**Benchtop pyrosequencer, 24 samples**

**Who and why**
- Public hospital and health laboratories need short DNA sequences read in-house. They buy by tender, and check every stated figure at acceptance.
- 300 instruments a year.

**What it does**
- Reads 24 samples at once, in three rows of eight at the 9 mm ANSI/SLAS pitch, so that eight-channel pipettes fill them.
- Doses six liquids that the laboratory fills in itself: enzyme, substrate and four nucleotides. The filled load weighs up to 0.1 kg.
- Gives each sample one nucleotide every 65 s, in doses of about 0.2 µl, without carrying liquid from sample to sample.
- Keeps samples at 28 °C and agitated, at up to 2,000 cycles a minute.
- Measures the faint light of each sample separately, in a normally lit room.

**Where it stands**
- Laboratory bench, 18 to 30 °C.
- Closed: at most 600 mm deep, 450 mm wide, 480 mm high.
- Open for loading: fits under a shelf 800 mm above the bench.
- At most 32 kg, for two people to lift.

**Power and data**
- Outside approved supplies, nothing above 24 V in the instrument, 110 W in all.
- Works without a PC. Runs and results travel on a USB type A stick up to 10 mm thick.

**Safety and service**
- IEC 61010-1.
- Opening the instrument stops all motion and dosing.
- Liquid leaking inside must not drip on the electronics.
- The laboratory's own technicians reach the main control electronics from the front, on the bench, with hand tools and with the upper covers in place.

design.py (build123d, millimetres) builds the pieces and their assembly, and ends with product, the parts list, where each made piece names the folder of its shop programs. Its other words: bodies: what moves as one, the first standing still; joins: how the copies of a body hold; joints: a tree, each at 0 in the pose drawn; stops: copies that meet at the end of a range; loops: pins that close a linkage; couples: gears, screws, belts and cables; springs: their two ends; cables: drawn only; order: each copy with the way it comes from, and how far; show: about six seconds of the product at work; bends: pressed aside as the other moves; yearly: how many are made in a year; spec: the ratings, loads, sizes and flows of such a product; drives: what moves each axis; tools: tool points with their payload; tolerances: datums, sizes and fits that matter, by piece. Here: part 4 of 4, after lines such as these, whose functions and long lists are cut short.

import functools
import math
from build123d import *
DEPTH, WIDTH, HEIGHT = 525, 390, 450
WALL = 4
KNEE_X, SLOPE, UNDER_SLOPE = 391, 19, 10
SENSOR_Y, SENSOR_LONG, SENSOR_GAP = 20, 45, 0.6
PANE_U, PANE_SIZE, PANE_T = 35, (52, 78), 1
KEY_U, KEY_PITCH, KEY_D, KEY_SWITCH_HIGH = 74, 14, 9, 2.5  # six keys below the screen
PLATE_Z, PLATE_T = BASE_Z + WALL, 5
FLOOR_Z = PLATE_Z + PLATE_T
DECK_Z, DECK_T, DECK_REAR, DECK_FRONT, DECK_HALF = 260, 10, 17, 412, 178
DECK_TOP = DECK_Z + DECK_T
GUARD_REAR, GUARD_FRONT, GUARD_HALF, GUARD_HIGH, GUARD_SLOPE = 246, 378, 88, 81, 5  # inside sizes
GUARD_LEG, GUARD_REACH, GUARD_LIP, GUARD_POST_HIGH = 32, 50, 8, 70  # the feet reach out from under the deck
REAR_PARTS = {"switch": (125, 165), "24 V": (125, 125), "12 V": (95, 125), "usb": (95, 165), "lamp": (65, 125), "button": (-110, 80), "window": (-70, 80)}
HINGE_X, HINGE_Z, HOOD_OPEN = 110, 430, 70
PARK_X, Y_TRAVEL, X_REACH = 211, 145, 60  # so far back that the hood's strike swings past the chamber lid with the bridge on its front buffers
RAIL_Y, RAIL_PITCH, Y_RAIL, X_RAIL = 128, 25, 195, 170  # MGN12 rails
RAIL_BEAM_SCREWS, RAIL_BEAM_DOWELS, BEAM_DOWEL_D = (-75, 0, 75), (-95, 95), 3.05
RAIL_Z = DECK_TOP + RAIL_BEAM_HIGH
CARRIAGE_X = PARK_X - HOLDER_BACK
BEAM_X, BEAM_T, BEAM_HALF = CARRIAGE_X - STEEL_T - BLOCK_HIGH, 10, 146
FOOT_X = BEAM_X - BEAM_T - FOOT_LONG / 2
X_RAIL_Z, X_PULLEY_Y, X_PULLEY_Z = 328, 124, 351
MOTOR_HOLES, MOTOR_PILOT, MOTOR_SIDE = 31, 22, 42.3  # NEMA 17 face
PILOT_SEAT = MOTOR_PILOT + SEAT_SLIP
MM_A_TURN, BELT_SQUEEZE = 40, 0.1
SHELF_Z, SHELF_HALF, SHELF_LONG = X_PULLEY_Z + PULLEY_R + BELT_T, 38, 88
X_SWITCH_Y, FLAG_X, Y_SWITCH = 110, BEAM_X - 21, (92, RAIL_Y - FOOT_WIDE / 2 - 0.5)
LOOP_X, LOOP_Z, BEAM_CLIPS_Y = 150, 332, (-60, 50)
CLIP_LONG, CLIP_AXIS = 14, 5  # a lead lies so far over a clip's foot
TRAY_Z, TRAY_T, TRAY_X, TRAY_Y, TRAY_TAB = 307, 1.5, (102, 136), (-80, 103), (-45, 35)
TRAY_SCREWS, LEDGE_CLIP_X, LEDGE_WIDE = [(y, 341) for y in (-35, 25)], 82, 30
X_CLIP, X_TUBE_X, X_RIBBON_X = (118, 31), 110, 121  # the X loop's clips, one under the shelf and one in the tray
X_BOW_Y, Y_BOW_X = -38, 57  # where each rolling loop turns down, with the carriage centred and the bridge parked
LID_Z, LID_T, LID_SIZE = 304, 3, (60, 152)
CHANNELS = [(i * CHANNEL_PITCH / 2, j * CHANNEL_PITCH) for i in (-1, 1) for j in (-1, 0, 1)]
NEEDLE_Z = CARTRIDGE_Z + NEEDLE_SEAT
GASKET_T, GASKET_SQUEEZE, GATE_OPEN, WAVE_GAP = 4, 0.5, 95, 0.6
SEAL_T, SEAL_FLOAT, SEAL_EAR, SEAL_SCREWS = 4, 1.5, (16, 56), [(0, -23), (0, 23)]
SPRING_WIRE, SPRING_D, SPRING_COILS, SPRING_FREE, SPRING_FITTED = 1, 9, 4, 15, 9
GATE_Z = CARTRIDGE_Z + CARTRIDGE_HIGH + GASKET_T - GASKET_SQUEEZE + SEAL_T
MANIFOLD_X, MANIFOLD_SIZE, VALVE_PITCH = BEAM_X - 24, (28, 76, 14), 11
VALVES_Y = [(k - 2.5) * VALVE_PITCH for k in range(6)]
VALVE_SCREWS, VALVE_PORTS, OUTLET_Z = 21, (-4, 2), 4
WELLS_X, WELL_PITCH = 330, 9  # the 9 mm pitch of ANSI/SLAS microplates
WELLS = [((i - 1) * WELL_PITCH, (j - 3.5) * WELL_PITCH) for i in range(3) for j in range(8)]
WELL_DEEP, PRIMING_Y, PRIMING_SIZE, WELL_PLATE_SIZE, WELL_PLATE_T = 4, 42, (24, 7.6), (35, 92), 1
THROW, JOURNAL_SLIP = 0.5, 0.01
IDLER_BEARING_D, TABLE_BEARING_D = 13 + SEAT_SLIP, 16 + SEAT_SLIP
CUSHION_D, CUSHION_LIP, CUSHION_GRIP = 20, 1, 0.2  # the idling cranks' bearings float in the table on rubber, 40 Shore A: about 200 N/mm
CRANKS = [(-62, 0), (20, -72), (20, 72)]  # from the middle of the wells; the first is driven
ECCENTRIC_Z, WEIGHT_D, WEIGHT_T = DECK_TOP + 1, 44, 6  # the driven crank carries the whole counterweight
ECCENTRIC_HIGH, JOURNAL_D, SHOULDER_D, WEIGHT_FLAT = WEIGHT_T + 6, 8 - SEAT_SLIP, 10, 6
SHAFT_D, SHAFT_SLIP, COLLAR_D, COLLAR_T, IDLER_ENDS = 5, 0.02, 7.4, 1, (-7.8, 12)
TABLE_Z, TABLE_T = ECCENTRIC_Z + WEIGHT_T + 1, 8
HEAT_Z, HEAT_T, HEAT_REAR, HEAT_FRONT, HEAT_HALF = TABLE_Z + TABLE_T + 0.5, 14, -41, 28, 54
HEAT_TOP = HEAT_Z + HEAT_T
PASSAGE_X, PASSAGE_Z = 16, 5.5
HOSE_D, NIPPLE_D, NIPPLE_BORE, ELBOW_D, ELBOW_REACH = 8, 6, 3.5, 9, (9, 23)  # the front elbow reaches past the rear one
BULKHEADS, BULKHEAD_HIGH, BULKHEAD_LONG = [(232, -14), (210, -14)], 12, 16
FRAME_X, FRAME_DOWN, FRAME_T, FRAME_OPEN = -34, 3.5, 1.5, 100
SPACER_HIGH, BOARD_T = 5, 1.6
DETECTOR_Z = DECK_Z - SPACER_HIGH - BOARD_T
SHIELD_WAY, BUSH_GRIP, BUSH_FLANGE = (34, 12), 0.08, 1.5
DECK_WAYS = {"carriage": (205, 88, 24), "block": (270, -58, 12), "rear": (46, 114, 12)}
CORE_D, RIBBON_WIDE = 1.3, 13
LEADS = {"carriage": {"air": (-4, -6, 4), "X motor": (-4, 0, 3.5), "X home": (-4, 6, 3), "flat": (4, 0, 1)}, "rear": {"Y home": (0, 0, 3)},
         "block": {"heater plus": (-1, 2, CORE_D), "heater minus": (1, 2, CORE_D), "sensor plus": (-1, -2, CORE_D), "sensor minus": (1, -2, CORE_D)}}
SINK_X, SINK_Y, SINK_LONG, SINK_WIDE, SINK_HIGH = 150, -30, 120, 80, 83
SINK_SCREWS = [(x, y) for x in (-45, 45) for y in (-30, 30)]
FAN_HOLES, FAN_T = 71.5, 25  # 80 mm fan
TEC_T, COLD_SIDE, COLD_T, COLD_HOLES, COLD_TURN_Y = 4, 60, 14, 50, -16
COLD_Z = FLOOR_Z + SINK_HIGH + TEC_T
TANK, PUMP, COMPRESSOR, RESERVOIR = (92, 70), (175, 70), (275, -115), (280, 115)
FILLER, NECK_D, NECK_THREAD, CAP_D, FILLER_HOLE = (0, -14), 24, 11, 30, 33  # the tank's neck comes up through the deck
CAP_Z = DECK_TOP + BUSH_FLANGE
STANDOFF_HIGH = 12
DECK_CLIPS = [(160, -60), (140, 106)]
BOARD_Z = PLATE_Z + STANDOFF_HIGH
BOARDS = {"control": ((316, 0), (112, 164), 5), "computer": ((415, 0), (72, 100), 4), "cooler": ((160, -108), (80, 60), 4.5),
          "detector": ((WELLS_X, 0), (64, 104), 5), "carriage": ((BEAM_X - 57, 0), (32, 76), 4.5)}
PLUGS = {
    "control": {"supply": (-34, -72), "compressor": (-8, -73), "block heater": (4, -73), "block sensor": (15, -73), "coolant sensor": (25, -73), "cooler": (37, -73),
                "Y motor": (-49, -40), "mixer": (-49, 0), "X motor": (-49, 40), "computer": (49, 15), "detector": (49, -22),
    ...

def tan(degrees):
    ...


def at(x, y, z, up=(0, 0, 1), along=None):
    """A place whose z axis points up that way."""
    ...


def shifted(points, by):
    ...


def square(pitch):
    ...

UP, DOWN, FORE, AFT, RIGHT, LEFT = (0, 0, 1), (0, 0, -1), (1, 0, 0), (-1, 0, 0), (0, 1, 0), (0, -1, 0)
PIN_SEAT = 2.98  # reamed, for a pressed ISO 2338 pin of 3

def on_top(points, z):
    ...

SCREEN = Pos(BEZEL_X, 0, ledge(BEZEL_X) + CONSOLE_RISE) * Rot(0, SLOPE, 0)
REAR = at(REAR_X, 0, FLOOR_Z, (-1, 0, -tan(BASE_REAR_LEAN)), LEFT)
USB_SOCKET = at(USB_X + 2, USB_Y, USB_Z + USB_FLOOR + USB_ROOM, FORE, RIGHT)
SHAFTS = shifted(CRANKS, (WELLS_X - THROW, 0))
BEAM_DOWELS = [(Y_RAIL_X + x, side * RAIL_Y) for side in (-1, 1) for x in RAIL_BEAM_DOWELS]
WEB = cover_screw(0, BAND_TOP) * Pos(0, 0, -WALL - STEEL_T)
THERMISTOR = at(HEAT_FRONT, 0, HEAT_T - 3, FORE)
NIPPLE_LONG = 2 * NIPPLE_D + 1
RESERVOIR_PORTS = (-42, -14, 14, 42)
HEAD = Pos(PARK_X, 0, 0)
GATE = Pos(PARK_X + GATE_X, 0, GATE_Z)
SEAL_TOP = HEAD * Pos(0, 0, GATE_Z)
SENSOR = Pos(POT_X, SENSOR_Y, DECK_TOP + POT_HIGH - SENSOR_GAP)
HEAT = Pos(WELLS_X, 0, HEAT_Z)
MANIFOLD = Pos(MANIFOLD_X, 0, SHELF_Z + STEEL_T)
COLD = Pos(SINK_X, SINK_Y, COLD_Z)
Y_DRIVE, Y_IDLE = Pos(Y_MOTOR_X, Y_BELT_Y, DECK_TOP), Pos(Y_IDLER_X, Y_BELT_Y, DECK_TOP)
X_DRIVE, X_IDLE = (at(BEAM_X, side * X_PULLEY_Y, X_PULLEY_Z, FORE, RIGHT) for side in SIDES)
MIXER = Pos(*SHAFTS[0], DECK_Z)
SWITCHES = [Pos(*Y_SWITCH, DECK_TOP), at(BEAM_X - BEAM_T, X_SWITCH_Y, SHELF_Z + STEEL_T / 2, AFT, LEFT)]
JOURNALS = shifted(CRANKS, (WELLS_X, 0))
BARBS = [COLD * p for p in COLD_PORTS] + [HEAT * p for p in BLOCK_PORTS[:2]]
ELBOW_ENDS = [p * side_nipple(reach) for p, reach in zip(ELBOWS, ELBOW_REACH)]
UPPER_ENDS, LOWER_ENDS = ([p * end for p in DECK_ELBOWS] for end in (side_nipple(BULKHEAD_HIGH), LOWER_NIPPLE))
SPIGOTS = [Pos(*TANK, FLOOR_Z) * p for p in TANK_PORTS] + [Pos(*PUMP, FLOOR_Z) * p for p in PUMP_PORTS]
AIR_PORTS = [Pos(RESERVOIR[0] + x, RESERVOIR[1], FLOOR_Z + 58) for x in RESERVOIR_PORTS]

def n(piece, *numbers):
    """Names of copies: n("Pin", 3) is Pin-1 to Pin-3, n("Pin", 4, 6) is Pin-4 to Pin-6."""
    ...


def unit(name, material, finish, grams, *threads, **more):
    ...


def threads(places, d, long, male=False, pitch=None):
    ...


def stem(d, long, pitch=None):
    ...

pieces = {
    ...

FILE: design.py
    "Long elbow": unit("extended swivel elbow M6 with sealing ring, barb for 5 mm bore", "stainless steel", "stainless steel", 14, stem(6, 6)),
    "Bulkhead elbow": unit("bulkhead elbow M8 x 1, barbs for 5 mm bore", "stainless steel", "stainless steel", 18, stem(8, BULKHEAD_LONG, 1)),
    "Hose clip": unit("spring hose clip for 8 mm hose", "stainless steel", "stainless steel", 0.6),
    "Needle": unit("capillary needle, 0.12 bore, with flanged and barbed press-in hub", "stainless steel", "stainless steel", 0.05),  # about 240 nl in 10 ms at 0.5 bar
    "Light guide": unit("clad glass rod 4 x 29, ends polished", "glass", "clear", 0.9), "Well guide": unit("clad glass rod 4 x 9.5, ends polished", "glass", "clear", 0.3),
    "Detector spacer": unit("spacer 3.2 x 6 x 5", "aluminium", "aluminium", 0.3),
    "Block heater": unit("foil heater 24 V 15 W", "polyimide", "orange plastic", 1), "Lid heater": unit("foil heater 24 V 4 W", "polyimide", "orange plastic", 1),
    "Thermal cut-out": unit("thermal cut-out 60 C", "PBT", "white plastic", 2), "Thermistor": unit("NTC thermistor probe 10 k", "stainless steel", "stainless steel", 0.5),
    "Lid thermistor": unit("NTC thermistor 10 k, flat", "polyimide", "black plastic", 0.3),
    "Heat sink": unit("hollow-fin heat sink 80 x 83 x 120", "aluminium", "aluminium", 1280, threads([at(x, y, 0, DOWN) for x, y in SINK_SCREWS], 4, 8),
                      threads(on_top(square(COLD_HOLES), SINK_HIGH), 3, 9), threads([at(-SINK_LONG / 2, y, SINK_HIGH / 2 + z, AFT) for y, z in square(FAN_HOLES)], 4, 8)),
    "Fan": unit("fan 80 x 25, 12 V 2 W", "PBT", "black plastic", 90), "Peltier module": unit("Peltier module 40 x 40, 12 V 3 A", "ceramic", "white plastic", 24),
    "Coolant tank": unit("coolant tank 0.45 l with filler neck, filled with inhibited glycol water", "HDPE", "white plastic", 517,
                         threads([Pos(*FILLER, CAP_Z + NECK_THREAD - FLOOR_Z)], NECK_D, NECK_THREAD + 3, True, 3)),
    "Tank cap": unit("opaque screw cap 24", "PP", "black plastic", 3, threads([at(0, 0, 0, DOWN)], NECK_D, NECK_THREAD, pitch=3)),
    "Coolant pump": unit("centrifugal pump 12 V 4 W, brushless", "PPS", "black plastic", 110),
    "Compressor": unit("diaphragm compressor 24 V 6 W, 1.2 bar, brushless", "aluminium", "dark grey paint", 320),
    "Compressor mount": unit("rubber mount 10 x 12, M4 male and female", "rubber", "black rubber", 4, stem(4, PLATE_T), threads([Pos(0, 0, 12)], 4, 5)),
    "Air reservoir": unit("air reservoir 0.2 l with four M5 ports", "aluminium", "aluminium", 260, threads(on_top([(x, 0) for x in RESERVOIR_PORTS], 58), 5, 7)),
    "Check valve": unit("check valve M5", "brass", "nickel", 12, stem(5, 5)), "Pressure sensor": unit("pressure sensor 0 to 1.6 bar, M5, 5 V", "stainless steel", "stainless steel", 35, stem(5, 5)),
    "Bleed valve": unit("2-way solenoid valve M5, 24 V 1 W", "brass", "black plastic", 30, stem(5, 5)), "Air filter": unit("air filter 5 um, M5", "PC", "white plastic", 18, stem(5, 5)),
    "Computer": unit("Pico-ITX single-board computer with flash disk and clock, 5 V 4 W", "FR4", "green plastic", 130),
    "Screen": unit("TFT display module 88 x 56, 5 V 0.6 W", "glass", "#15171a plastic", 35), "Front USB socket": unit("USB 2.0 type A socket with lead", "steel", "#20242a plastic", 6),
    "Power switch": unit("snap-in rocker switch, two poles, 6 A", "PA6", "black plastic", 5), "Rear USB socket": unit("snap-in USB type B socket with lead", "PA6", "black plastic", 6),
    "Cooler lamp": unit("panel LED M8, 12 V 0.1 W", "brass", "green plastic", 4, stem(8, 8, 1)), "Level light button": unit("push button M8, 1 A", "brass", "black plastic", 4, stem(8, 8, 1)),
    "Level light": unit("LED strip 12 V 0.3 W", "PC", "white plastic", 2), "Loop clip": unit("self-adhesive cable clip 22 x 7", "PA6", "black plastic", 1.5),
    "Keyed DC inlet": unit("keyed four-pole panel socket M16, 7 A, for the 24 V supply", "zinc", "nickel", 12, stem(16, 12, 1)),
    "Hood magnet": unit("deep pot magnet 10 x 16, M4, 25 N", "steel", "zinc steel", 9, threads([at(0, 0, 0, DOWN)], 4, 7.5)),
    **{f"{piece} grommet": unit(name, "rubber EPDM", "black rubber", grams) for piece, name, grams in (
        ("Carriage", "split grommet 24 for three round leads and a flat one", 6), ("Block", "split grommet 12 for four cores", 1.6),
        ("Sensor", "split grommet 12 for a lead of 3", 1.5), ("Neck", "grommet 33, bore 24", 6), ("Shield", "split grommet, oblong, 34 x 12, for a lead of 4", 2))}}

HOOD_INSERTS = [*n("Hood insert", 4), *n("Long hood insert", 2)]
bodies = {
    "frame": ["Base plate-1"],
    "Y rotor": ["Stepper rotor-1", "Pulley-1", "Pulley set screw with thread lock-1"], "Y idler": ["Idler wheel-1"],
    "bridge": [*n("Y rail block", 2), *n("Bridge foot", 2), *n("Bridge foot screw", 8), "Bridge beam-1", *n("Bridge beam screw", 4), "Belt bracket-1", "Home flag-1",
               *n("Hanger screw", 4), "Belt clamp-1", *n("Clamp screw with thread lock", 2), "X rail-1", *n("X rail screw", 7), *n("X rail pin", 2), *n("Buffer", 5, 6), "Stepper-2", *n("Motor screw with thread lock", 9, 12),
               "Idler sleeve-2", "Idler screw-2", "Idler washer-2", "Idler nut with thread lock-2", "X belt-1", "Home switch-2", *n("Switch screw", 3, 4), *n("Loop clip", 4, 7),
               "Loop tray-1", *n("Tray screw with thread lock", 2)],
    "X rotor": ["Stepper rotor-2", "Pulley-2", "Pulley set screw with thread lock-2"], "X idler": ["Idler wheel-2"],
    "carriage": ["X rail block-1", "Carriage plate-1", "Cartridge holder-1", *n("Holder screw", 4), "Holder floor-1", "Chamber lid-1", *n("Lid screw", 4), *n("Lid heater", 2),
                 "Lid thermistor-1", "Thermal cut-out-2", "Cartridge-1", *n("Needle", 6), *n("Gate pin", 2), *n("Gate friction washer", 2), *n("Gate stop pin", 2), "Gate catch-1", *n("Catch screw with thread lock", 2),
                 "Belt clamp-2", *n("Clamp screw with thread lock", 3, 4), "Manifold-1", *n("Manifold screw with thread lock", 2), *n("Dispense valve", 6), *n("Valve screw", 12), *n("Manifold barb", 6),
                 "Gallery plug-1", "Supply barb-1", *n("Carriage standoff", 4), "Carriage board-1", *n("Carriage board screw", 4),
                 *n("Holder pin", 2), *n("Shelf screw with thread lock", 2), "Catch post-1", "Loop clip-8"],
    "gate": ["Gate-1", "Catch pin-1", *n("Seal spring", 2)],
    "seal plate": ["Seal plate-1", "Gasket-1", *n("Gate barb", 6), *n("Seal screw with thread lock", 2)],
    "mixer crank": ["Mixer rotor-1", "Eccentric-1", "Eccentric set screw with thread lock-1", "Table bearing inner-1"],
    **{f"{side} crank": [f"Idler shaft-{k}", f"Shaft washer-{k}", f"Shaft screw with thread lock-{k}", *n("Idler bearing inner", 2 * k - 1, 2 * k), f"Idler eccentric-{k}",
                         f"Eccentric set screw with thread lock-{k + 1}", f"Table bearing inner-{k + 1}"] for k, side in ((1, "left"), (2, "right"))},
    "table": ["Mixer table-1", *n("Table bearing outer", 3), *n("Bearing cushion", 2), *n("Insulating washer", 4), "Heating block-1", *n("Block screw with thread lock", 4), "Block heater-1", "Thermal cut-out-1",
              "Thermistor-2", *n("Well guide", 24), *n("Coolant barb", 3, 4), "Short elbow-1", "Long elbow-1", *n("Hose clip", 3, 4), *n("Hose clip", 9, 10),
              *n("Frame magnet", 2), *n("Frame pin", 2), "Well plate-1"],
    "plate frame": ["Plate frame-1"],
    "hood": ["Hood-1", *HOOD_INSERTS, *n("Hood screw", 4), "Hood strike-1", *n("Strike screw", 2), "Light trap strip-1", "Left hood arm-1", "Right hood arm-1", *n("Torque hinge shaft", 2),
             *n("Arm washer", 2), *n("Arm screw with thread lock", 2)]}


def joined(how, host, *copies):
    return [[copy, host, how] for copy in copies]


ECCENTRICS = ["Eccentric-1", *n("Idler eccentric", 2)]
DECK_GROMMETS = [f"{name} grommet-1" for name in ("Carriage", "Block", "Sensor", "Neck")]
joins = [
    *joined("press", "Base plate-1", *n("Standoff", 14)), *joined("press", "Rear panel-1", *n("Rear nut", 6)), *joined("press", "Hinge bridge-1", *n("Cover nut", 4)),
    *joined("press", "Side brace-1", *n("Brace nut", 3)), *joined("press", "Side brace-2", *n("Brace nut", 4, 6)),
    *joined("press", "Cooler roof-1", *n("Roof nut", 2)),
    *joined("glue", "Heat sink-1", "Peltier module-1"),  # with thermal adhesive
    # each clip closes on its hose, not on the barb under it
    *[[f"Hose clip-{k}", barb, "clamp"] for k, barb in enumerate([*n("Coolant barb", 4), *2 * ["Coolant tank-1"], *2 * ["Coolant pump-1"],
                                                                "Short elbow-1", "Long elbow-1", *2 * n("Bulkhead elbow", 2)], 1)],
    *joined("press", "Carriage plate-1", *n("Carriage standoff", 4)),
    *[["Hood-1", insert, "overmould"] for insert in HOOD_INSERTS],
    *joined("snap", "Rear panel-1", "Power switch-1", "Rear USB socket-1"), *joined("glue", "Rear panel-1", "Level window-1", "Level light-1"),
    *joined("press", "Deck-1", *n("Guide dowel", 2), *n("Rail beam dowel", 4), *DECK_GROMMETS),
    *joined("press", "Bridge beam-1", *n("X rail pin", 2)),
    *joined("press", "Detector shield-1", "Shield grommet-1"),
    # with retaining compound
    *joined("glue", "Deck-1", *n("Idler bearing outer", 4)), *joined("glue", "Mixer table-1", "Table bearing outer-1"), *[[f"Table bearing inner-{k}", copy, "glue"] for k, copy in enumerate(ECCENTRICS, 1)],
    *joined("press", "Mixer table-1", *n("Bearing cushion", 2)), *[[f"Table bearing outer-{k + 1}", f"Bearing cushion-{k}", "press"] for k in (1, 2)],
    *joined("glue", "Light guide block-1", *n("Light guide", 24)), *joined("glue", "Cold plate-1", "Thermistor-1"),
    *joined("glue", "Heating block-1", *n("Well guide", 24), "Block heater-1", "Thermal cut-out-1", "Thermistor-2", *n("Frame magnet", 2)), *joined("press", "Heating block-1", *n("Frame pin", 2)),
    *joined("rests", "Heating block-1", "Well plate-1"), *joined("rests", "Holder floor-1", "Cartridge-1"), *joined("press", "Cartridge-1", *n("Needle", 6)),
    *joined("glue", "Chamber lid-1", *n("Lid heater", 2), "Lid thermistor-1", "Thermal cut-out-2"),
    *joined("press", "Cartridge holder-1", *n("Gate pin", 2), *n("Gate stop pin", 2), *n("Holder pin", 2)), *joined("press", "Gate-1", "Catch pin-1"),
    *joined("glue", "Seal plate-1", "Gasket-1"),  # with silicone adhesive
    *joined("glue", "Deck-1", "Deck seal-1", *n("Loop clip", 3)), *joined("glue", "Bridge beam-1", *n("Loop clip", 4, 5)),
    *joined("glue", "Loop tray-1", *n("Loop clip", 6, 7)), *joined("glue", "Carriage plate-1", "Loop clip-8"),
    *joined("glue", "Bezel-1", "Screen pane-1"), *joined("glue", "Screen carrier-1", "Screen-1"), *joined("glue", "Waist band-1", "USB surround-1"),
    *joined("glue", "USB surround-1", "Front USB socket-1"), *joined("glue", "Hood-1", "Light trap strip-1"), *joined("glue", "Top cover-1", "Seam strip-1")]


def hinge_joint(name, on_body, moves, place, axis, **more):
    return {"name": name, "type": "hinge", "on": on_body, "moves": moves, "at": list(place), "axis": list(axis), **more}


joints = [
    {"name": "Y", "type": "slide", "on": "frame", "moves": "bridge", "at": [FOOT_X, -RAIL_Y, RAIL_Z + 6], "axis": list(FORE), "range": [0, Y_TRAVEL]},
    {"name": "X", "type": "slide", "on": "bridge", "moves": "carriage", "at": [BEAM_X + 6, 0, X_RAIL_Z], "axis": list(RIGHT), "range": [-X_REACH, X_REACH]},
    hinge_joint("Y motor", "frame", "Y rotor", Y_DRIVE.position, UP), hinge_joint("Y idler", "frame", "Y idler", Y_IDLE.position, UP),
    hinge_joint("X motor", "bridge", "X rotor", X_DRIVE.position, AFT), hinge_joint("X idler", "bridge", "X idler", X_IDLE.position, AFT),
    hinge_joint("mixer", "frame", "mixer crank", MIXER.position, UP),
    hinge_joint("table", "mixer crank", "table", (*JOURNALS[0], TABLE_Z + 2.5), UP),
    *[hinge_joint(f"{side} crank", "frame", f"{side} crank", (*shaft, DECK_TOP - 4), UP) for side, shaft in zip(("left", "right"), SHAFTS[1:])],
    hinge_joint("hood", "frame", "hood", (HINGE_X, 0, HINGE_Z), LEFT, range=[0, HOOD_OPEN], holds_by=["Torque hinge-1", "Torque hinge shaft-1"]),
    hinge_joint("gate", "carriage", "gate", GATE.position, LEFT, range=[0, GATE_OPEN], after={"hood": HOOD_OPEN}, holds_by=["Gate catch-1", "Catch pin-1"]),  # its wave washers hold it open
    {"name": "seal plate", "type": "slide", "on": "gate", "moves": "seal plate", "at": list(SEAL_TOP.position), "axis": list(UP), "range": [-SEAL_FLOAT, SEAL_FLOAT],
     "after": {"hood": HOOD_OPEN, "gate": GATE_OPEN}},
    hinge_joint("plate frame", "table", "plate frame", (WELLS_X + FRAME_X, 0, HEAT_TOP - FRAME_DOWN), LEFT, range=[0, FRAME_OPEN], after={"hood": HOOD_OPEN})]  # magnets hold it shut; open, it stands past centre


def put(copies, way=None, travel=260, **more):
    return {"put": copies if isinstance(copies, list) else [copies], **({"from": list(way), "travel": travel} if way else {}), **more}


def group(name, way, *steps, travel=450, **more):
    return [{"group": name, "steps": list(steps)}, put("@" + name, way, travel, **more)]


def axis_of(place, way=1):
    return tuple(way * v for v in Plane(place).z_dir)


OUT, IN, FACE, BEHIND = axis_of(REAR), axis_of(REAR, -1), axis_of(SCREEN), axis_of(SCREEN, -1)
BACK, INWARD = axis_of(WEB), axis_of(WEB, -1)
order = [
    put("Base plate-1"), put(n("Standoff", 14), DOWN),
    *[step for k in range(1, 5) for step in group(f"foot {k}", DOWN, put([f"Foot pad-{k}", f"Foot stud-{k}"]), put(f"Foot nut-{k}", UP, 40), travel=60)],
    put(n("Foot nut", 5, 8), UP),
    *group("cooler", UP, put("Heat sink-1"), put("Fan-1", AFT), put(n("Fan screw", 4), AFT), put("Peltier module-1", UP), put("Cold plate-1", UP),
           put([*n("Cold plate screw", 4), "Thermistor-1"], UP), put(n("Coolant barb", 2), RIGHT), put(n("Hose clip", 2), RIGHT),
           put("Passage plug-1", FORE)),  # the plug with thread sealant
    put(n("Sink screw", 4), DOWN), *group("tank", UP, put("Coolant tank-1"), put(n("Hose clip", 5, 6), FORE)),
    *group("pump", UP, put("Coolant pump-1"), put("Hose clip-7", AFT), put("Hose clip-8", UP)), put(["Air reservoir-1", *n("Compressor mount", 4)], UP),
    put([*n("Unit screw with thread lock", 6), "Compressor-1", "Check valve-1", "Pressure sensor-1", "Bleed valve-1", "Air filter-1"], UP), put(n("Compressor screw", 4), UP),
    put(["Control board-1", "Computer-1", "Cooler board-1"], UP), put([*n("Board screw", 14), *n("Guard post", 2)], UP), put(n("Guard buffer", 2), UP),
    *[step for k, way in ((1, LEFT), (2, RIGHT))
      for step in group(f"brace {k}", UP, put(f"Side brace-{k}"), put(n("Brace nut", 3 * k - 2, 3 * k), path=[[0, 0, -4], [40 * v for v in way]]))],
    put(n("Floor screw", 3), path=[[0, 0, 12], [0, -40, 0]]), put(n("Floor screw", 4, 6), path=[[0, 0, 12], [0, 40, 0]]),
    put(n("Upright", 4), UP), put(n("Upright screw", 4), DOWN),
    *group("rear", AFT, put("Rear panel-1"), put(n("Rear nut", 3), path=[[0, 0, 4], [60, 0, 0]]), put(n("Rear nut", 4, 6), path=[[0, 0, -4], [60, 0, 0]]),
           put(["Power switch-1", "Rear USB socket-1", "Keyed DC inlet-1", "DC inlet-1", "Cooler lamp-1", "Level light button-1"], OUT),
           put(["Inlet nut-1", *n("Panel nut", 3), "Level window-1", "Level light-1"], IN)),
    put(n("Rear foot screw", 3), DOWN),  # all leads and hoses of the base are connected now, from above
    *group("cooler roof", UP, put("Cooler roof-1"), put(n("Roof nut", 2), RIGHT)), put(n("Roof screw", 2), LEFT),
    *group("deck", UP, put("Deck-1"), put([*n("Guide dowel", 2), *n("Rail beam dowel", 4), *DECK_GROMMETS, "Loop clip-1", "Deck seal-1", "Hood magnet-1"], UP),
           put([f"Idler bearing {r}-{k}" for k in (1, 3) for r in ("inner", "outer")], UP), put([f"Idler bearing {r}-{k}" for k in (2, 4) for r in ("inner", "outer")], UP),
           put(n("Idler shaft", 2), UP), put(n("Shaft washer", 2), DOWN), put([*n("Shaft screw with thread lock", 2), "Magnet screw-1"], DOWN),
           put("Hood sensor-1", DOWN), put(["Sensor nut-1", *n("Bulkhead elbow", 2)], UP), put(["Sensor nut-2", *n("Bulkhead nut", 2)], DOWN),
           put(n("Hose clip", 11, 12), RIGHT, 30), put(n("Hose clip", 13, 14), DOWN),
           *group("optics", UP, put("Light guide block-1"), put(n("Light guide", 24), UP)), put(n("Guide screw", 4), UP),
           put([*n("Detector spacer", 4), *n("Loop clip", 2, 3)], DOWN), put("Detector board-1", DOWN), put(n("Detector screw", 4), DOWN), put("Detector shield-1", DOWN),
           put(n("Shield washer", 2), DOWN), put([*n("Shield screw", 2), "Shield grommet-1"], DOWN),
           put(["Mixer motor-1", "Mixer rotor-1"], DOWN), put(["Stepper-1", "Stepper rotor-1"], DOWN), put(n("Motor screw with thread lock", 8), UP),
           put("Pulley-1", UP), put("Pulley set screw with thread lock-1", FORE, 400), put(["Idler sleeve-1", "Idler wheel-1"], UP), put("Idler screw-1", UP),
           put("Idler washer-1", DOWN), put("Idler nut with thread lock-1", DOWN), put("Home switch-1", UP), put(n("Switch screw", 2), UP),
           put(n("Rail beam", 2), UP), put(n("Rail beam screw", 6), DOWN)),
    put(n("Brace washer", 6), UP), put([*n("Upright screw", 5, 8), *n("Rear head screw", 3), *n("Brace screw", 6), "Tank cap-1"], UP),
    *group("mixer", UP, put("Mixer table-1"), put(n("Bearing cushion", 2), DOWN), put([f"Table bearing {r}-{k}" for k in (1, 2, 3) for r in ("inner", "outer")], DOWN), put(ECCENTRICS, DOWN),
           put(n("Eccentric set screw with thread lock", 3), FORE)),
    put(n("Insulating washer", 4), UP),
    *group("block", UP, put("Heating block-1"), put(["Block heater-1", "Thermal cut-out-1"], AFT), put("Thermistor-2", FORE), put([*n("Frame magnet", 2), *n("Well guide", 24)], UP),
           put(n("Coolant barb", 3, 4), LEFT), put(["Short elbow-1", "Long elbow-1"], RIGHT), put(n("Hose clip", 3, 4), LEFT), put(n("Hose clip", 9, 10), AFT)),
    put(n("Block screw with thread lock", 4), UP), put("Well plate-1", UP), put("Plate frame-1", UP), put("Frame pin-1", LEFT), put("Frame pin-2", RIGHT),
    put(["Y rail-1", "Y rail block-1"], UP), put(["Y rail-2", "Y rail block-2"], UP), put([*n("Y rail screw", 3, 8), *n("Y rail screw", 11, 16), *n("Buffer", 4)], UP),
    put([*n("Y rail screw", 2), *n("Y rail screw", 9, 10)], UP, aside={block: [80, 0, 0] for block in n("Y rail block", 2)}),
    *group("left foot", None, put("Belt bracket-1"), put("Belt clamp-1", RIGHT), put(n("Clamp screw with thread lock", 2), LEFT), put("Bridge foot-1", LEFT), put(n("Hanger screw", 2), RIGHT),
           path=[[0, 6, 0], [0, 0, 200]]),
    *group("right foot", UP, put("Bridge foot-2"), put("Home flag-1", LEFT), put(n("Hanger screw", 3, 4), LEFT)),
    put(n("Bridge foot screw", 8), UP),
    put("Y belt-1", in_place="threaded"),  # the loop is clamped to its bracket first, and laid over the wheels with the idler slack
    *group("bridge", UP, put("Bridge beam-1"), put(n("X rail pin", 2), FORE), put(["Stepper-2", "Stepper rotor-2"], AFT), put(n("Motor screw with thread lock", 9, 12), FORE), put("Pulley-2", FORE), put("Pulley set screw with thread lock-2", RIGHT, 300),
           put(["Idler sleeve-2", "Idler wheel-2"], FORE), put("Idler screw-2", FORE), put("Idler washer-2", AFT), put("Idler nut with thread lock-2", AFT),
           put(["Home switch-2", *n("Loop clip", 4, 5)], AFT), *group("tray", AFT, put("Loop tray-1"), put(n("Loop clip", 6, 7), UP)),
           put([*n("Switch screw", 3, 4), *n("Tray screw with thread lock", 2)], AFT), put(["X rail-1", "X rail block-1"], FORE), put([*n("X rail screw", 2), *n("X rail screw", 6, 7), *n("Buffer", 5, 6)], FORE),
           put(n("X rail screw", 3, 5), FORE, aside={"X rail block-1": [0, 55, 0]})),
    put(n("Bridge beam screw", 4), FORE, 300),
    *group("shelf", UP, put("Carriage plate-1"), put([*n("Carriage standoff", 4), "Belt clamp-2"], DOWN), put(n("Clamp screw with thread lock", 3, 4), UP),
           *group("valves", UP, put("Manifold-1"), put(n("Dispense valve", 6), UP), put(n("Valve screw", 12), UP), put(n("Manifold barb", 6), FORE),
                  put("Gallery plug-1", LEFT), put("Supply barb-1", RIGHT)),  # the plug with thread sealant
           put(n("Manifold screw with thread lock", 2), DOWN), put("Carriage board-1", UP), put(n("Carriage board screw", 4), UP),
           *group("holder", FORE, put("Cartridge holder-1"), put(n("Holder pin", 2), AFT), put("Holder floor-1", DOWN), put("Chamber lid-1", DOWN), put(n("Lid screw", 4), DOWN),
                  put([*n("Lid heater", 2), "Lid thermistor-1", "Thermal cut-out-2"], UP), put("Gate stop pin-1", LEFT), put("Gate stop pin-2", RIGHT)),
           put(n("Shelf screw with thread lock", 2), AFT), put("Loop clip-8", DOWN)),
    put(n("Holder screw", 4), FORE, 300),
    put("X belt-1", in_place="threaded"),  # laid over the wheels before the carriage plate goes on, and clamped after

    *group("cartridge", UP, put("Cartridge-1"), put(n("Needle", 6), DOWN)),  # the user loads it and the well plate last, with gate and frame open
    *group("gate", UP, put("Seal plate-1"), put("Gasket-1", DOWN), put([*n("Gate barb", 6), *n("Seal spring", 2)], UP), put("Gate-1", UP),
           put(n("Seal screw with thread lock", 2), UP), put("Catch pin-1", RIGHT)),
    put(n("Gate friction washer", 2), UP), put("Gate pin-1", LEFT), put("Gate pin-2", RIGHT), put("Gate catch-1", RIGHT), put("Catch post-1", RIGHT),
    put(n("Catch screw with thread lock", 2), RIGHT),
    # the leads of deck, bridge and carriage are plugged into the bare control board through the open front; then the guard goes in over them
    put("Splash guard-1", path=[[0, 0, 14], [260, 0, 0]]), put(n("Floor screw", 7, 8), UP),
    put("Left panel-1", LEFT), put("Right panel-1", RIGHT), put(n("Panel screw", 6), DOWN),
    *group("band", UP, put("Waist band-1"), *group("bezel", FACE, put("Bezel-1"), put("Screen pane-1", FACE)), put("Key mat-1", BEHIND), put("Keypad board-1", BEHIND),
           *group("screen", BEHIND, put("Screen carrier-1"), put("Screen-1", FACE)), put(n("Bezel screw", 6), BEHIND),
           *group("usb", FORE, put("USB surround-1"), put("Front USB socket-1", FORE))),
    put(n("Band screw", 6), UP),
    # screen, keypad and front USB are plugged into the computer, and the front cover is tilted in under the band; it hangs 47 over the bench, which leaves room for this and for a short hex key
    put("Front cover-1", path=[[0, 0, -30], [200, 0, 0]], turn={"at": [472, 0, 236], "axis": list(RIGHT), "angle": -12}), put(n("Panel screw", 7, 9), DOWN),
    *group("lid", UP, put("Hinge bridge-1"), put(n("Cover nut", 4), INWARD), put(["Torque hinge-1", "Torque hinge shaft-1"], path=[[0, 10, 0], [0, 0, 60]]),
           put(["Torque hinge-2", "Torque hinge shaft-2"], path=[[0, -10, 0], [0, 0, 60]]),
           put(n("Hinge screw", 2), LEFT), put(n("Hinge screw", 3, 4), RIGHT),
           put(["Hood stop-1", "Left hood arm-1"], LEFT), put(["Hood stop-2", "Right hood arm-1"], RIGHT),
           put("Hood stop nut-1", path=[[0, 40, 0], [0, 0, 60]]), put("Hood stop nut-2", path=[[0, -40, 0], [0, 0, 60]]),
           put("Arm washer-1", LEFT), put("Arm screw with thread lock-1", LEFT), put("Arm washer-2", RIGHT), put("Arm screw with thread lock-2", RIGHT),
           *group("hood shell", FORE, put("Hood-1"), put(HOOD_INSERTS, AFT, 300),  # the inserts come moulded in
                  put("Hood strike-1", AFT, 300), put(n("Strike screw", 2), AFT, 300), put("Light trap strip-1", DOWN)),
           put(n("Hood screw", 4), path=[[-40, 0, 0], [0, 0, -200]])),
    put(n("Hinge bridge screw", 4), UP),
    *group("cover", None, put("Top cover-1"), put("Seam strip-1", FORE), path=[[-12, 0, 12 * tan(SLOPE)], [-440, 0, 0]]), put(n("Cover screw", 4), BACK)]


def cable(d, finish, *way):
    """way: (x, y, z) or (x, y, z, heading); the name of a body holds for the places after it. A place without a heading takes that of its neighbours."""
    body, stops = "frame", []
    for item in way:
        if isinstance(item, str):
            body = item
        else:
            stops.append((body, Vector(item[:3]), Vector(item[3]) if len(item) > 3 else None))
    through = []
    for k, (body, place, heading) in enumerate(stops):
        heading = heading or (place - stops[k - 1][1]).normalized() + (stops[k + 1][1] - place).normalized()
        through.append([body, [round(v, 1) for v in place], [round(v, 2) for v in heading.normalized()]])
    return {"d": d, "finish": finish, "through": through}


def pair(*way):
    """A red and a black core side by side."""
    beside = lambda by: [item if isinstance(item, str) else (*[v + by for v in item[:3]], *item[3:]) for item in way]
    return cable(CORE_D, RED, *beside(0.4 * CORE_D)), cable(CORE_D, WIRE, *beside(-0.4 * CORE_D))


def point_of(place, x, y, z, heading):
    return (*(place * Pos(x, y, z)).position, heading)


def into(board, plug):
    """Where a lead goes down into its plug."""
    z = SHELF_Z + STANDOFF_HIGH if board == "carriage" else BOARD_Z
    return (*shifted([PLUGS[board][plug]], BOARDS[board][0])[0], z + BOARD_T + 5, DOWN)


def down_to(board, plug, high=16):
    x, y, z, _ = end = into(board, plug)
    return (x, y, z + high, DOWN), end


def behind(name, deep, heading=IN, aside=0):
    return point_of(REAR * Pos(*REAR_PARTS[name]), aside, 0, -deep, heading)


def under_roof(plug, side, x=None):
    """Down beside the splash guard's roof, and in under it to a plug of the control board."""
    *_, (plug_x, plug_y, _, _) = ending = down_to("control", plug, 12)
    x, inner = x or plug_x, abs(plug_y) < GUARD_HALF - GUARD_LEG
    bend = [(x, side * (GUARD_HALF - 12), FLOOR_Z + GUARD_HIGH - 20, (0, -side, -0.3))] * inner
    return (x, side * (GUARD_HALF + 6), FLOOR_Z + GUARD_HIGH + 4, DOWN), *bend, *ending


def through_deck(name, lead):
    (x, y, _), (dx, dy, _) = DECK_WAYS[name], LEADS[name][lead]
    return [(x + dx, y + dy, z, DOWN) for z in (DECK_TOP + BUSH_FLANGE + 2, DECK_Z - 2)]


def under_deck(clip, dy):
    x, y = DECK_CLIPS[clip]
    return [(x + dx, y + dy, DECK_Z - 5, FORE) for dx in (-8, 8)]


def hose_end(place, way=1):
    """On a nipple's tip; the way is 1 where the hose leaves it."""
    return point_of(place, 0, 0, NIPPLE_LONG, axis_of(place, way))


def flexing_hose(k):
    """From an elbow on the orbiting block, in a level quarter circle behind the table, to an elbow on the deck."""
    (x0, y0, z0, _), (x1, y1, z1, _) = start, end = hose_end(ELBOW_ENDS[k]), hose_end(UPPER_ENDS[k], -1)
    return cable(HOSE_D, HOSE, "table", point_of(ELBOW_ENDS[k], 0, 0, 2, AFT), start, (min(x0 - 1, x1 + y0 - y1), y0, z0, AFT), "frame", end, point_of(UPPER_ENDS[k], 0, 0, 2, LEFT))


def turning_hose(r=21):
    """Joins the block's two passages on its left. It orbits with the block and is never flexed; its wall kinks only under R 13."""
    tip = -HEAT_HALF - NIPPLE_LONG - 3
    middle = tip - math.sqrt(4 * r**2 - (PASSAGE_X + r) ** 2)
    side = lambda way: [(way * x, y, z, (0, way, 0)) for x, y, z in ((PASSAGE_X, -HEAT_HALF - 5, 0), (PASSAGE_X, tip, 0), (r, middle, 1))]
    return cable(HOSE_D, HOSE, "table", *[point_of(HEAT, x, y, PASSAGE_Z + z, way) for x, y, z, way in (*side(-1), (0, middle - r, 2, FORE), *side(1)[::-1])])


def x_loop(x):
    """From the clip under the shelf round the rolling loop to the clip in the tray: 186 free, of which each leg keeps 32 at the end of the travel."""
    upper, lower = SHELF_Z - CLIP_AXIS, TRAY_Z + TRAY_T + CLIP_AXIS
    near, far, r = X_CLIP[1] - CLIP_LONG / 2, X_CLIP[1] + CLIP_LONG / 2, (upper - lower) / 2
    return [(x, far, upper, LEFT), (x, near, upper, LEFT), "bridge", (x, X_BOW_Y, upper, LEFT), (x, X_BOW_Y - r, lower + r, DOWN), (x, X_BOW_Y, lower, RIGHT), (x, far, lower, RIGHT)]


def y_loop(lead):
    """From the clip on the tray's ledge back through the rolling loop, the deck's clip and the deck; the flat cable lies inside the round leads."""
    (dx, dy, _), inside = LEADS["carriage"][lead], 2.8 * (lead == "flat")
    y, upper, lower = DECK_WAYS["carriage"][1] + dy, LOOP_Z - inside, DECK_TOP + CLIP_AXIS + inside
    r = (upper - lower) / 2
    return [*[(LEDGE_CLIP_X + way * CLIP_LONG / 2, y, upper, AFT) for way in (1, -1)], "frame", (Y_BOW_X, y, upper, AFT), (Y_BOW_X - r, y, lower + r, DOWN), (Y_BOW_X, y, lower, FORE),
            (LOOP_X + CLIP_LONG / 2, y, lower, FORE), (190 + dx, y, lower + 13, FORE), *through_deck("carriage", lead)]


def round_the_shelf():
    """The air tube's half turn from the manifold to the underside of the shelf."""
    tip = Vector(point_of(MANIFOLD, VALVE_PORTS[0], MANIFOLD_SIZE[1] / 2 + 11, 6, RIGHT)[:3])
    under = Vector(X_TUBE_X, tip.Y, SHELF_Z - CLIP_AXIS)
    return [(*(tip - (0, 6, 0)), RIGHT), (*tip, RIGHT), (*((tip + under) / 2 + (0, (tip - under).length / 2, 0)), under - tip), (*under, LEFT)]


def up_the_holder(side, lift=0):
    return [(x, side * y, z + lift) for x, y, z in ((195, 41, 330), (182, 41, 368), (155, 38, 388), (115, 34, 394))]


def air_pipe(valve_y, channel):
    """It rises in front of the manifold, behind the open gate, and arches over the shut one."""
    x, y = channel
    (high, lean), aside = (8, 0.3) if x < 0 else (13, 0), y - valve_y
    return cable(2.5, TUBE, "carriage", point_of(MANIFOLD, MANIFOLD_SIZE[0] / 2 + 4, valve_y, OUTLET_Z, FORE), (CARRIAGE_X - 10, valve_y + aside / 3, GATE_Z + high, (lean, aside / 20, 1)),
                 "seal plate", (PARK_X + x, y, GATE_Z + 8, DOWN), (PARK_X + x, y, GATE_Z + 4, DOWN))


WIRE, RED, RIBBON, TUBE, HOSE = "black rubber", "red rubber", "grey plastic", "#9fd0ee plastic", "#222426 rubber"  # the hose is black EPDM, 5 x 8
CLIP_X, LID = BEAM_X - BEAM_T - CLIP_AXIS, HEAD * Pos(0, 0, LID_Z + LID_T)
# Electrics. Both outside supplies shut themselves down on a short; their plugs differ and can't be swapped.
# 24 V, 4 A from the first: keyed inlet, one pole of the power switch, a 4 A fuse on the control board. It feeds
#   the Y and X steppers (a current-limited DRV8461 each, 1.7 A peak; four cores, to X through the rolling loop),
#   the mixer motor (L6235, limited to 2.8 A by two 1 W shunts; three phases and the Hall sensors in one cable),
#   by a 1.5 A fuse compressor and block heater (a MOSFET each; the heater through its cut-out),
#   by a 1 A fuse the bleed valve, the hood sensor and the flat cable to the carriage board, whose DRV8860 switches the six valves and, through their cut-out, the lid heaters.
# 5 V, 2 A from the control board's converter: computer, and through it screen and USB ports; Hall and pressure sensors, sounder; the detector board, which has its own regulator;
#   and the home switches by a load switch that is on only for homing, so that their emitters are dark in a run.
# 3.3 V, 0.8 A from the control board's regulator: controller and the three thermistors. The keypad has the computer's 3.3 V.
# 12 V, 5 A from the second supply: barrel jack, the switch's other pole, a 5 A fuse on the cooler board. It feeds the Peltier module,
#   and by a 1 A fuse pump, fan, lamp, and by its button the level light. The Peltier module has a MOSFET, and pump and fan share another; both are worked through optocouplers.
# Ground: a plated hole bonds the control board to the base plate, and another the detector board to the deck. Bare lands and serrated washers
#   join deck, braces, motor cases and the detector's shield. The 12 V side is not bonded.
# Both axes are level and have no brake. The instrument has no stop button: a key aborts the run, and the power switch cuts all drives.
# With the hood open, or its sensor's lead broken, gates on the control board block the step pulses, the mixer, the carriage's valves, the compressor
#   and both optocouplers, and so pump, fan and Peltier module; the steppers keep holding.
cables = [
    # supplies
    cable(3, WIRE, behind("24 V", 17), (54, -128, 202, UP), behind("switch", 13, OUT, 5)),
    cable(3, WIRE, behind("12 V", 12), (54, -106, 200), behind("switch", 13, OUT, 1)),
    cable(4, WIRE, behind("switch", 13, IN, -7), (62, -104, 208), (110, -92, 180), (250, -94, 170), *under_roof("supply", -1)),
    cable(4, WIRE, behind("switch", 13, IN, -3), (58, -108, 216), (90, -106, 170), (112, -122, 125), *down_to("cooler", "supply")),
    # cooler
    *pair((78, -69, 90, LEFT), (100, -84, 102), (135, -80, 108), *down_to("cooler", "fan")),
    *pair((200, 70, 78, FORE), (222, 55, 82), (226, -62, 96), (203, -81, 110), *down_to("cooler", "pump")),
    *pair(point_of(COLD, 19, -10, -TEC_T / 2, FORE), (190, -40, COLD_Z - 1, FORE), (216, -64, 140), (212, -86, 114), *down_to("cooler", "Peltier")),
    *pair(behind("lamp", 12), (75, -74, 165), (108, -88, 122), *down_to("cooler", "lamp")),
    *pair(point_of(REAR * Pos(*REAR_PARTS["window"]), 20, 20, -5, IN), (48, 30, 160), (52, -60, 154), (100, -94, 114), *down_to("cooler", "level light")),
    *pair(behind("button", 12), (50, 92, 154), (54, 30, 166), (56, -64, 160), (100, -100, 108), *down_to("cooler", "button")),
    cable(3, WIRE, (*into("cooler", "control")[:3], UP), (212, -105, 116), (250, -102, 154), (330, -100, 160), *under_roof("cooler", -1)),
    *pair(point_of(COLD, 0, 0, COLD_T - 1, UP), (175, -55, 180), (250, -84, 174), (320, -92, 166), *under_roof("coolant sensor", -1)),
    # motors and compressor
    cable(3.5, WIRE, point_of(Y_DRIVE, 0, MOTOR_SIDE / 2 + 5, -DECK_T - 35, RIGHT), (116, -56, 232), *under_deck(0, 4), (235, -62, 222), (262, -86, 180), *under_roof("Y motor", -1)),
    cable(4.5, WIRE, point_of(MIXER, 0, MOTOR_SIDE / 2 + 5, -40, RIGHT), (270, 56, 210), (270, 88, 172), *under_roof("mixer", 1, 270)),
    cable(3.5, WIRE, "bridge", point_of(X_DRIVE, 0, MOTOR_SIDE / 2 + 5, -DECK_T - 35, UP), (102, -124, 393, AFT), (87, -120, 370), (100, -102, LOOP_Z + 5), (128, -97, LOOP_Z, FORE),
          (CLIP_X, -76, LOOP_Z, RIGHT), (CLIP_X, 62, LOOP_Z, RIGHT), (122, 88, LOOP_Z + 2, AFT), *y_loop("X motor"), (220, 86, 216), (256, 90, 180), *under_roof("X motor", 1, 262)),
    *pair((248, -115, 86, AFT), (234, -112, 105, UP), (258, -100, 142), (294, -97, 152), *under_roof("compressor", -1)),
    # sensors
    cable(3, WIRE, "bridge", point_of(SWITCHES[1], 0, -6, 10, DOWN), (128, 102, LOOP_Z + 3, (-1, -0.4, 0)), *y_loop("X home"), (240, 94, 220), (274, 94, 180), *under_roof("X home", 1)),
    cable(3, WIRE, (Y_SWITCH[0] - 3, Y_SWITCH[1] + 5, DECK_TOP + 6, AFT), (60, 115, 287, AFT), *through_deck("rear", "Y home"), (75, 108, 234), *under_deck(1, 0), (240, 104, 224), (284, 95, 178), *under_roof("Y home", 1)),
    cable(3, WIRE, point_of(SENSOR, 0, 0, 1 - SENSOR_LONG, DOWN), (372, 48, 204), (318, 88, 182), *under_roof("hood", 1)),
    cable(3, WIRE, point_of(AIR_PORTS[1], 0, 0, 34, UP), (285, 106, 172), (328, 98, 164), *under_roof("pressure", 1)),
    *pair(point_of(AIR_PORTS[2], 0, 0, 36, UP), (310, 103, 170), (342, 99, 166), *under_roof("bleed", 1)),
    # block
    cable(CORE_D, RED, "table", point_of(HEAT, HEAT_REAR, -26, 9, AFT), point_of(HEAT, HEAT_REAR - 9, -32, 9, LEFT), point_of(HEAT, HEAT_REAR - 3, -37, 9, FORE)),
    *[cable(CORE_D, colour, "table", point_of(HEAT, HEAT_REAR - out, y, z, AFT), point_of(HEAT, HEAT_REAR - 13 - by, -47, z, LEFT), "frame", *through_deck("block", "heater " + pole),
            (285 + by, -66, 210), (314 + by, -90, 170), *[(x + by, *rest) for x, *rest in under_roof("block heater", -1)])
      for colour, pole, out, y, z, by in ((RED, "plus", 3, -44, 7, -1), (WIRE, "minus", 0, -22, 5, 1))],
    *[cable(CORE_D, colour, "table", point_of(HEAT * THERMISTOR, 0, by / 2, -1, FORE), (368, -12, 296 - by, LEFT), (366, -50, 298 - by), (345, -63 - by, 299, AFT), (295, -63 - by, 299, AFT),
            "frame", *through_deck("block", "sensor " + pole), (292 + by, -70, 210), (325 + by, -91, 170), *[(x + by, *rest) for x, *rest in under_roof("block sensor", -1)])
      for colour, pole, by in ((RED, "plus", -1), (WIRE, "minus", 1))],
    cable(4, RIBBON, (*shifted([PLUGS["detector"]["control"]], BOARDS["detector"][0])[0], DETECTOR_Z - 4, DOWN), (308, 0, 225, DOWN), (330, -40, 194), (360, -86, 176),
          *under_roof("detector", -1)),
    # computer and console
    cable(3, WIRE, (*into("control", "computer")[:3], UP), (375.5, 15, 88, FORE), (386, 15, 72, DOWN)),
    cable(1, RIBBON, point_of(SCREEN, PANE_U, 0, -WALL + 0.5, BEHIND), (466, -10, 160, DOWN), (442, -18, 69, DOWN)),
    cable(3.5, RIBBON, point_of(SCREEN, KEY_U, 0, -WALL - BOARD_T - 2, BEHIND), (484, 0, 230), (470, 2, 162, DOWN), (430, -2, 118, AFT), (386, -12, 72, DOWN)),
    cable(3.5, WIRE, point_of(USB_SOCKET, 0, -1, -15, AFT), (452, 108, 226), (446, 66, 142), (442, 25, 78, DOWN)),
    cable(3.5, WIRE, behind("usb", 14), (70, -72, 220), *under_deck(0, -4), (218, -56, 200), (226, -36, 138), (252, -24, 118, FORE), (400, 10, 118, (1, 0.2, 0)), (442, 19, 78, DOWN)),
    # carriage
    cable(1, RIBBON, "carriage", (*into("carriage", "control")[:3], UP), (106, 12, 385, (1, 1.2, 0)), (X_RIBBON_X, 38, 380, (0, 1, -0.3)), (X_RIBBON_X, 49, 365, DOWN), *x_loop(X_RIBBON_X),
          (X_RIBBON_X, 70, LOOP_Z - 3, RIGHT), (106, 88, LOOP_Z - 3, AFT), *y_loop("flat"), (240, 86, 230), (305, 90, 186), *under_roof("carriage", 1)),
    *[core for k, y in enumerate(VALVES_Y) for core in pair("carriage", point_of(MANIFOLD, -7, y, MANIFOLD_SIZE[2] + 20, AFT), into("carriage", f"valve {k + 1}"))],
    *pair("carriage", point_of(LID, 25, 57, 1, UP), *up_the_holder(1), into("carriage", "sensor")),
    cable(CORE_D, RED, "carriage", point_of(LID, 26, -58, 3, UP), *up_the_holder(-1), into("carriage", "heater")),
    cable(CORE_D, RED, "carriage", point_of(LID, 26, -50, 3, UP), point_of(LID, 17, -46, 0.3, DOWN)),
    cable(CORE_D, RED, "carriage", point_of(LID, 28, -48, 2, RIGHT), point_of(LID, 27, 28, 2, RIGHT), point_of(LID, 17, 41, 0.3, (-1, 1, -1))),
    cable(CORE_D, WIRE, "carriage", point_of(LID, 8, -46, 0.3, UP), *up_the_holder(-1, 1.5), into("carriage", "heater")),
    cable(CORE_D, WIRE, "carriage", point_of(LID, 8, 46, 0.3, UP), *up_the_holder(1, 2.5)[:-1], (110, 24, 402), (101, -16, 400), into("carriage", "heater")),
    # air: compressor, reservoir, manifold, and a pipe to each port of the gate
    cable(5, TUBE, (COMPRESSOR[0] + 14, COMPRESSOR[1] + 8, FLOOR_Z + 70, UP), (287, -75, 176), (280, 60, 182), (256, 106, 180), point_of(AIR_PORTS[0], 0, 0, 25, DOWN)),
    cable(4, TUBE, "carriage", *round_the_shelf(), *x_loop(X_TUBE_X), (X_TUBE_X - 1, 66, LOOP_Z - 5, (-0.3, 1, 0.6)),
          *y_loop("air"), (228, 80, 228), (300, 112, 198), point_of(AIR_PORTS[3], 0, 0, 37, DOWN)),
    *[air_pipe(y, channel) for y, channel in zip(VALVES_Y, sorted(CHANNELS, key=lambda c: (c[1], c[0])))],
    # coolant: tank, pump, cold plate, block, and back
    cable(HOSE_D, HOSE, (TANK[0] + 34, TANK[1], FLOOR_Z + 22, FORE), (PUMP[0] - 23, PUMP[1], FLOOR_Z + 22, FORE)),
    cable(HOSE_D, HOSE, (PUMP[0] - 12, PUMP[1], FLOOR_Z + 44, UP), (PUMP[0] - 12, PUMP[1], 118, UP), point_of(COLD, PASSAGE_X, 68, COLD_T / 2, LEFT), point_of(COLD, PASSAGE_X, 35, COLD_T / 2, LEFT)),
    cable(HOSE_D, HOSE, point_of(LOWER_ENDS[1], 0, 0, 2, DOWN), hose_end(LOWER_ENDS[1]), (198, 26, 190, (-0.4, 1, -0.4)), (162, 52, 171, (-1, 0, -0.45)),
          point_of(BARBS[0], 0, 0, 16, LEFT), point_of(BARBS[0], 0, 0, 5, LEFT)),
    flexing_hose(1), turning_hose(), flexing_hose(0),
    cable(HOSE_D, HOSE, point_of(LOWER_ENDS[0], 0, 0, 2, DOWN), hose_end(LOWER_ENDS[0]), (214, 42, 178, (-0.6, 1, -0.4)), point_of(SPIGOTS[1], 0, 0, 24, AFT), point_of(SPIGOTS[1], 0, 0, 3, AFT))]

NEEDLE = CHANNELS[0]
STATIONS = [(0, PRIMING_Y), WELLS[7], WELLS[0], WELLS[8], WELLS[15], WELLS[23], WELLS[16]]
show = [{"move": {"hood": HOOD_OPEN}, "seconds": 0.8},
        *[{"move": {"Y": WELLS_X + x - PARK_X - NEEDLE[0], "X": y - NEEDLE[1], "mixer": 720 * (k + 1)}, "seconds": seconds}
          for k, ((x, y), seconds) in enumerate(zip(STATIONS, (1, 0.2, 0.7, 0.2, 0.7, 0.2, 0.7)))],
        {"move": {"Y": 0, "X": 0}, "seconds": 1}, {"move": {"gate": GATE_OPEN, "seal plate": -SEAL_FLOAT, "plate frame": FRAME_OPEN}, "seconds": 0.5},
        {"move": {"gate": 0, "seal plate": 0, "plate frame": 0}, "seconds": 0.5}, {"move": {"hood": 0}, "seconds": 0.7}]


def flow(medium, bar, bore, inlet, outlet):
    return {"of": medium, "bar": bar, "bore": bore, "in": list(inlet.position), "out": list(outlet.position)}


product = {
    "name": "Benchtop pyrosequencer with XY dispensing robot", "yearly": 300,
    "pieces": pieces, "bodies": bodies, "joins": joins, "joints": joints, "order": order,
    "stops": [{"joint": "hood", "at": 0, "between": ["Hood strike-1", "Hood magnet-1"]}, {"joint": "hood", "at": HOOD_OPEN, "between": ["Left hood arm-1", "Hood stop-1"]},
              {"joint": "gate", "at": 0, "between": ["Gasket-1", "Cartridge-1"]}, {"joint": "gate", "at": GATE_OPEN, "between": ["Gate-1", "Gate stop pin-1"]},
              {"joint": "seal plate", "at": -SEAL_FLOAT, "between": ["Seal screw with thread lock-1", "Gate-1"]}, {"joint": "seal plate", "at": SEAL_FLOAT, "between": ["Seal plate-1", "Gate-1"]},
              {"joint": "plate frame", "at": 0, "between": ["Plate frame-1", "Well plate-1"]}, {"joint": "plate frame", "at": FRAME_OPEN, "between": ["Plate frame-1", "Heating block-1"]}],
    "loops": [{"between": ["table", f"{side} crank"], "at": [*journal, TABLE_Z + 2.5], "axis": list(UP)} for side, journal in zip(("left", "right"), JOURNALS[1:])],
    "couples": [c for k, axis in ((1, "Y"), (2, "X")) for c in (
        {"follows": f"{axis} motor", "drive": axis, "ratio": 360 / MM_A_TURN, "between": [f"Belt clamp-{k}", f"Pulley-{k}"], "belt": f"{axis} belt-1"},
        {"follows": f"{axis} idler", "drive": f"{axis} motor", "between": [f"Idler wheel-{k}", f"Pulley-{k}"], "belt": f"{axis} belt-1"})],
    "springs": [{"copy": f"Seal spring-{k}", "from": ["gate", [PARK_X + x, y, GATE_Z + SPRING_FITTED]], "to": ["seal plate", [PARK_X + x, y, GATE_Z]]} for k, (x, y) in enumerate(SEAL_SCREWS, 1)],
    "bends": [["Gate catch-1", "Catch pin-1"], ["Seam strip-1", "Hood-1"]],
    "drives": [{"joint": "Y", "by": ["Stepper-1", "Stepper rotor-1"], "rated": 30, "peak": 55, "speed": 150},
               {"joint": "X", "by": ["Stepper-2", "Stepper rotor-2"], "rated": 30, "peak": 55, "speed": 150},
               {"joint": "mixer", "by": ["Mixer motor-1", "Mixer rotor-1"], "rated": 0.05, "peak": 0.12, "speed": 12000}],
    "tools": [{"on": "Cartridge-1", "at": [PARK_X, 0, NEEDLE_Z], "payload_kg": 0.1}],
    # the dowels set the two Y rails parallel
    "tolerances": {"Deck": {"features": [*[{"at": [x, y, DECK_T - 4], "d": d, "size": "H7", "position": 0.05} for (x, y), d in zip(SHAFTS, (PILOT_SEAT, IDLER_BEARING_D, IDLER_BEARING_D))],
                                         *[{"at": [x, y, DECK_T - 4], "d": PIN_SEAT, "size": "H7", "position": 0.05} for x, y in BEAM_DOWELS]]},
                   "Rail beam": {"features": [{"at": [x, 0, 2], "d": BEAM_DOWEL_D, "size": "H7", "position": 0.05} for x in RAIL_BEAM_DOWELS]},
                   "Mixer table": {"features": [{"at": [x, y, 2.5], "d": d, "size": "H7", "position": 0.05} for (x, y), d in zip(CRANKS, (TABLE_BEARING_D, CUSHION_D, CUSHION_D))]},
                   **{piece: {"datums": [[-SHOULDER_D / 2 + 0.5, 0, WEIGHT_T + 1], [-JOURNAL_D / 2, 0, ECCENTRIC_HIGH - 2]],
                              "features": [{"at": [-THROW, 0, WEIGHT_T], "d": SHAFT_D, "size": "H7", "position": 0.05}, {"at": [0, 0, ECCENTRIC_HIGH - 2], "d": JOURNAL_D, "size": "h7"}]}
                      for piece in ("Eccentric", "Idler eccentric")}},
    "cables": cables, "show": show,
    "spec": {"size": [DEPTH, WIDTH, HEIGHT], "grams": 28000, "volts": 24, "watts": 110,
             "hot": {"Block heater-1": 32, "Lid heater-1": 38, "Lid heater-2": 38},  # the block is held at 28 C, the lid a little warmer
             "flows": [*[flow("water", 0.3, 3, a * Pos(0, 0, 11), b * Pos(0, 0, 11))
                         for a, b in ((BARBS[1], BARBS[0]), (LOWER_ENDS[1], UPPER_ENDS[1]), (ELBOW_ENDS[1], BARBS[3]), (BARBS[2], ELBOW_ENDS[0]), (UPPER_ENDS[0], LOWER_ENDS[0]))],
                       flow("air", 1, 0.9, SEAL_TOP * Pos(*CHANNELS[0], 6), HEAD * Pos(*CHANNELS[0], NEEDLE_Z + 10))]}}
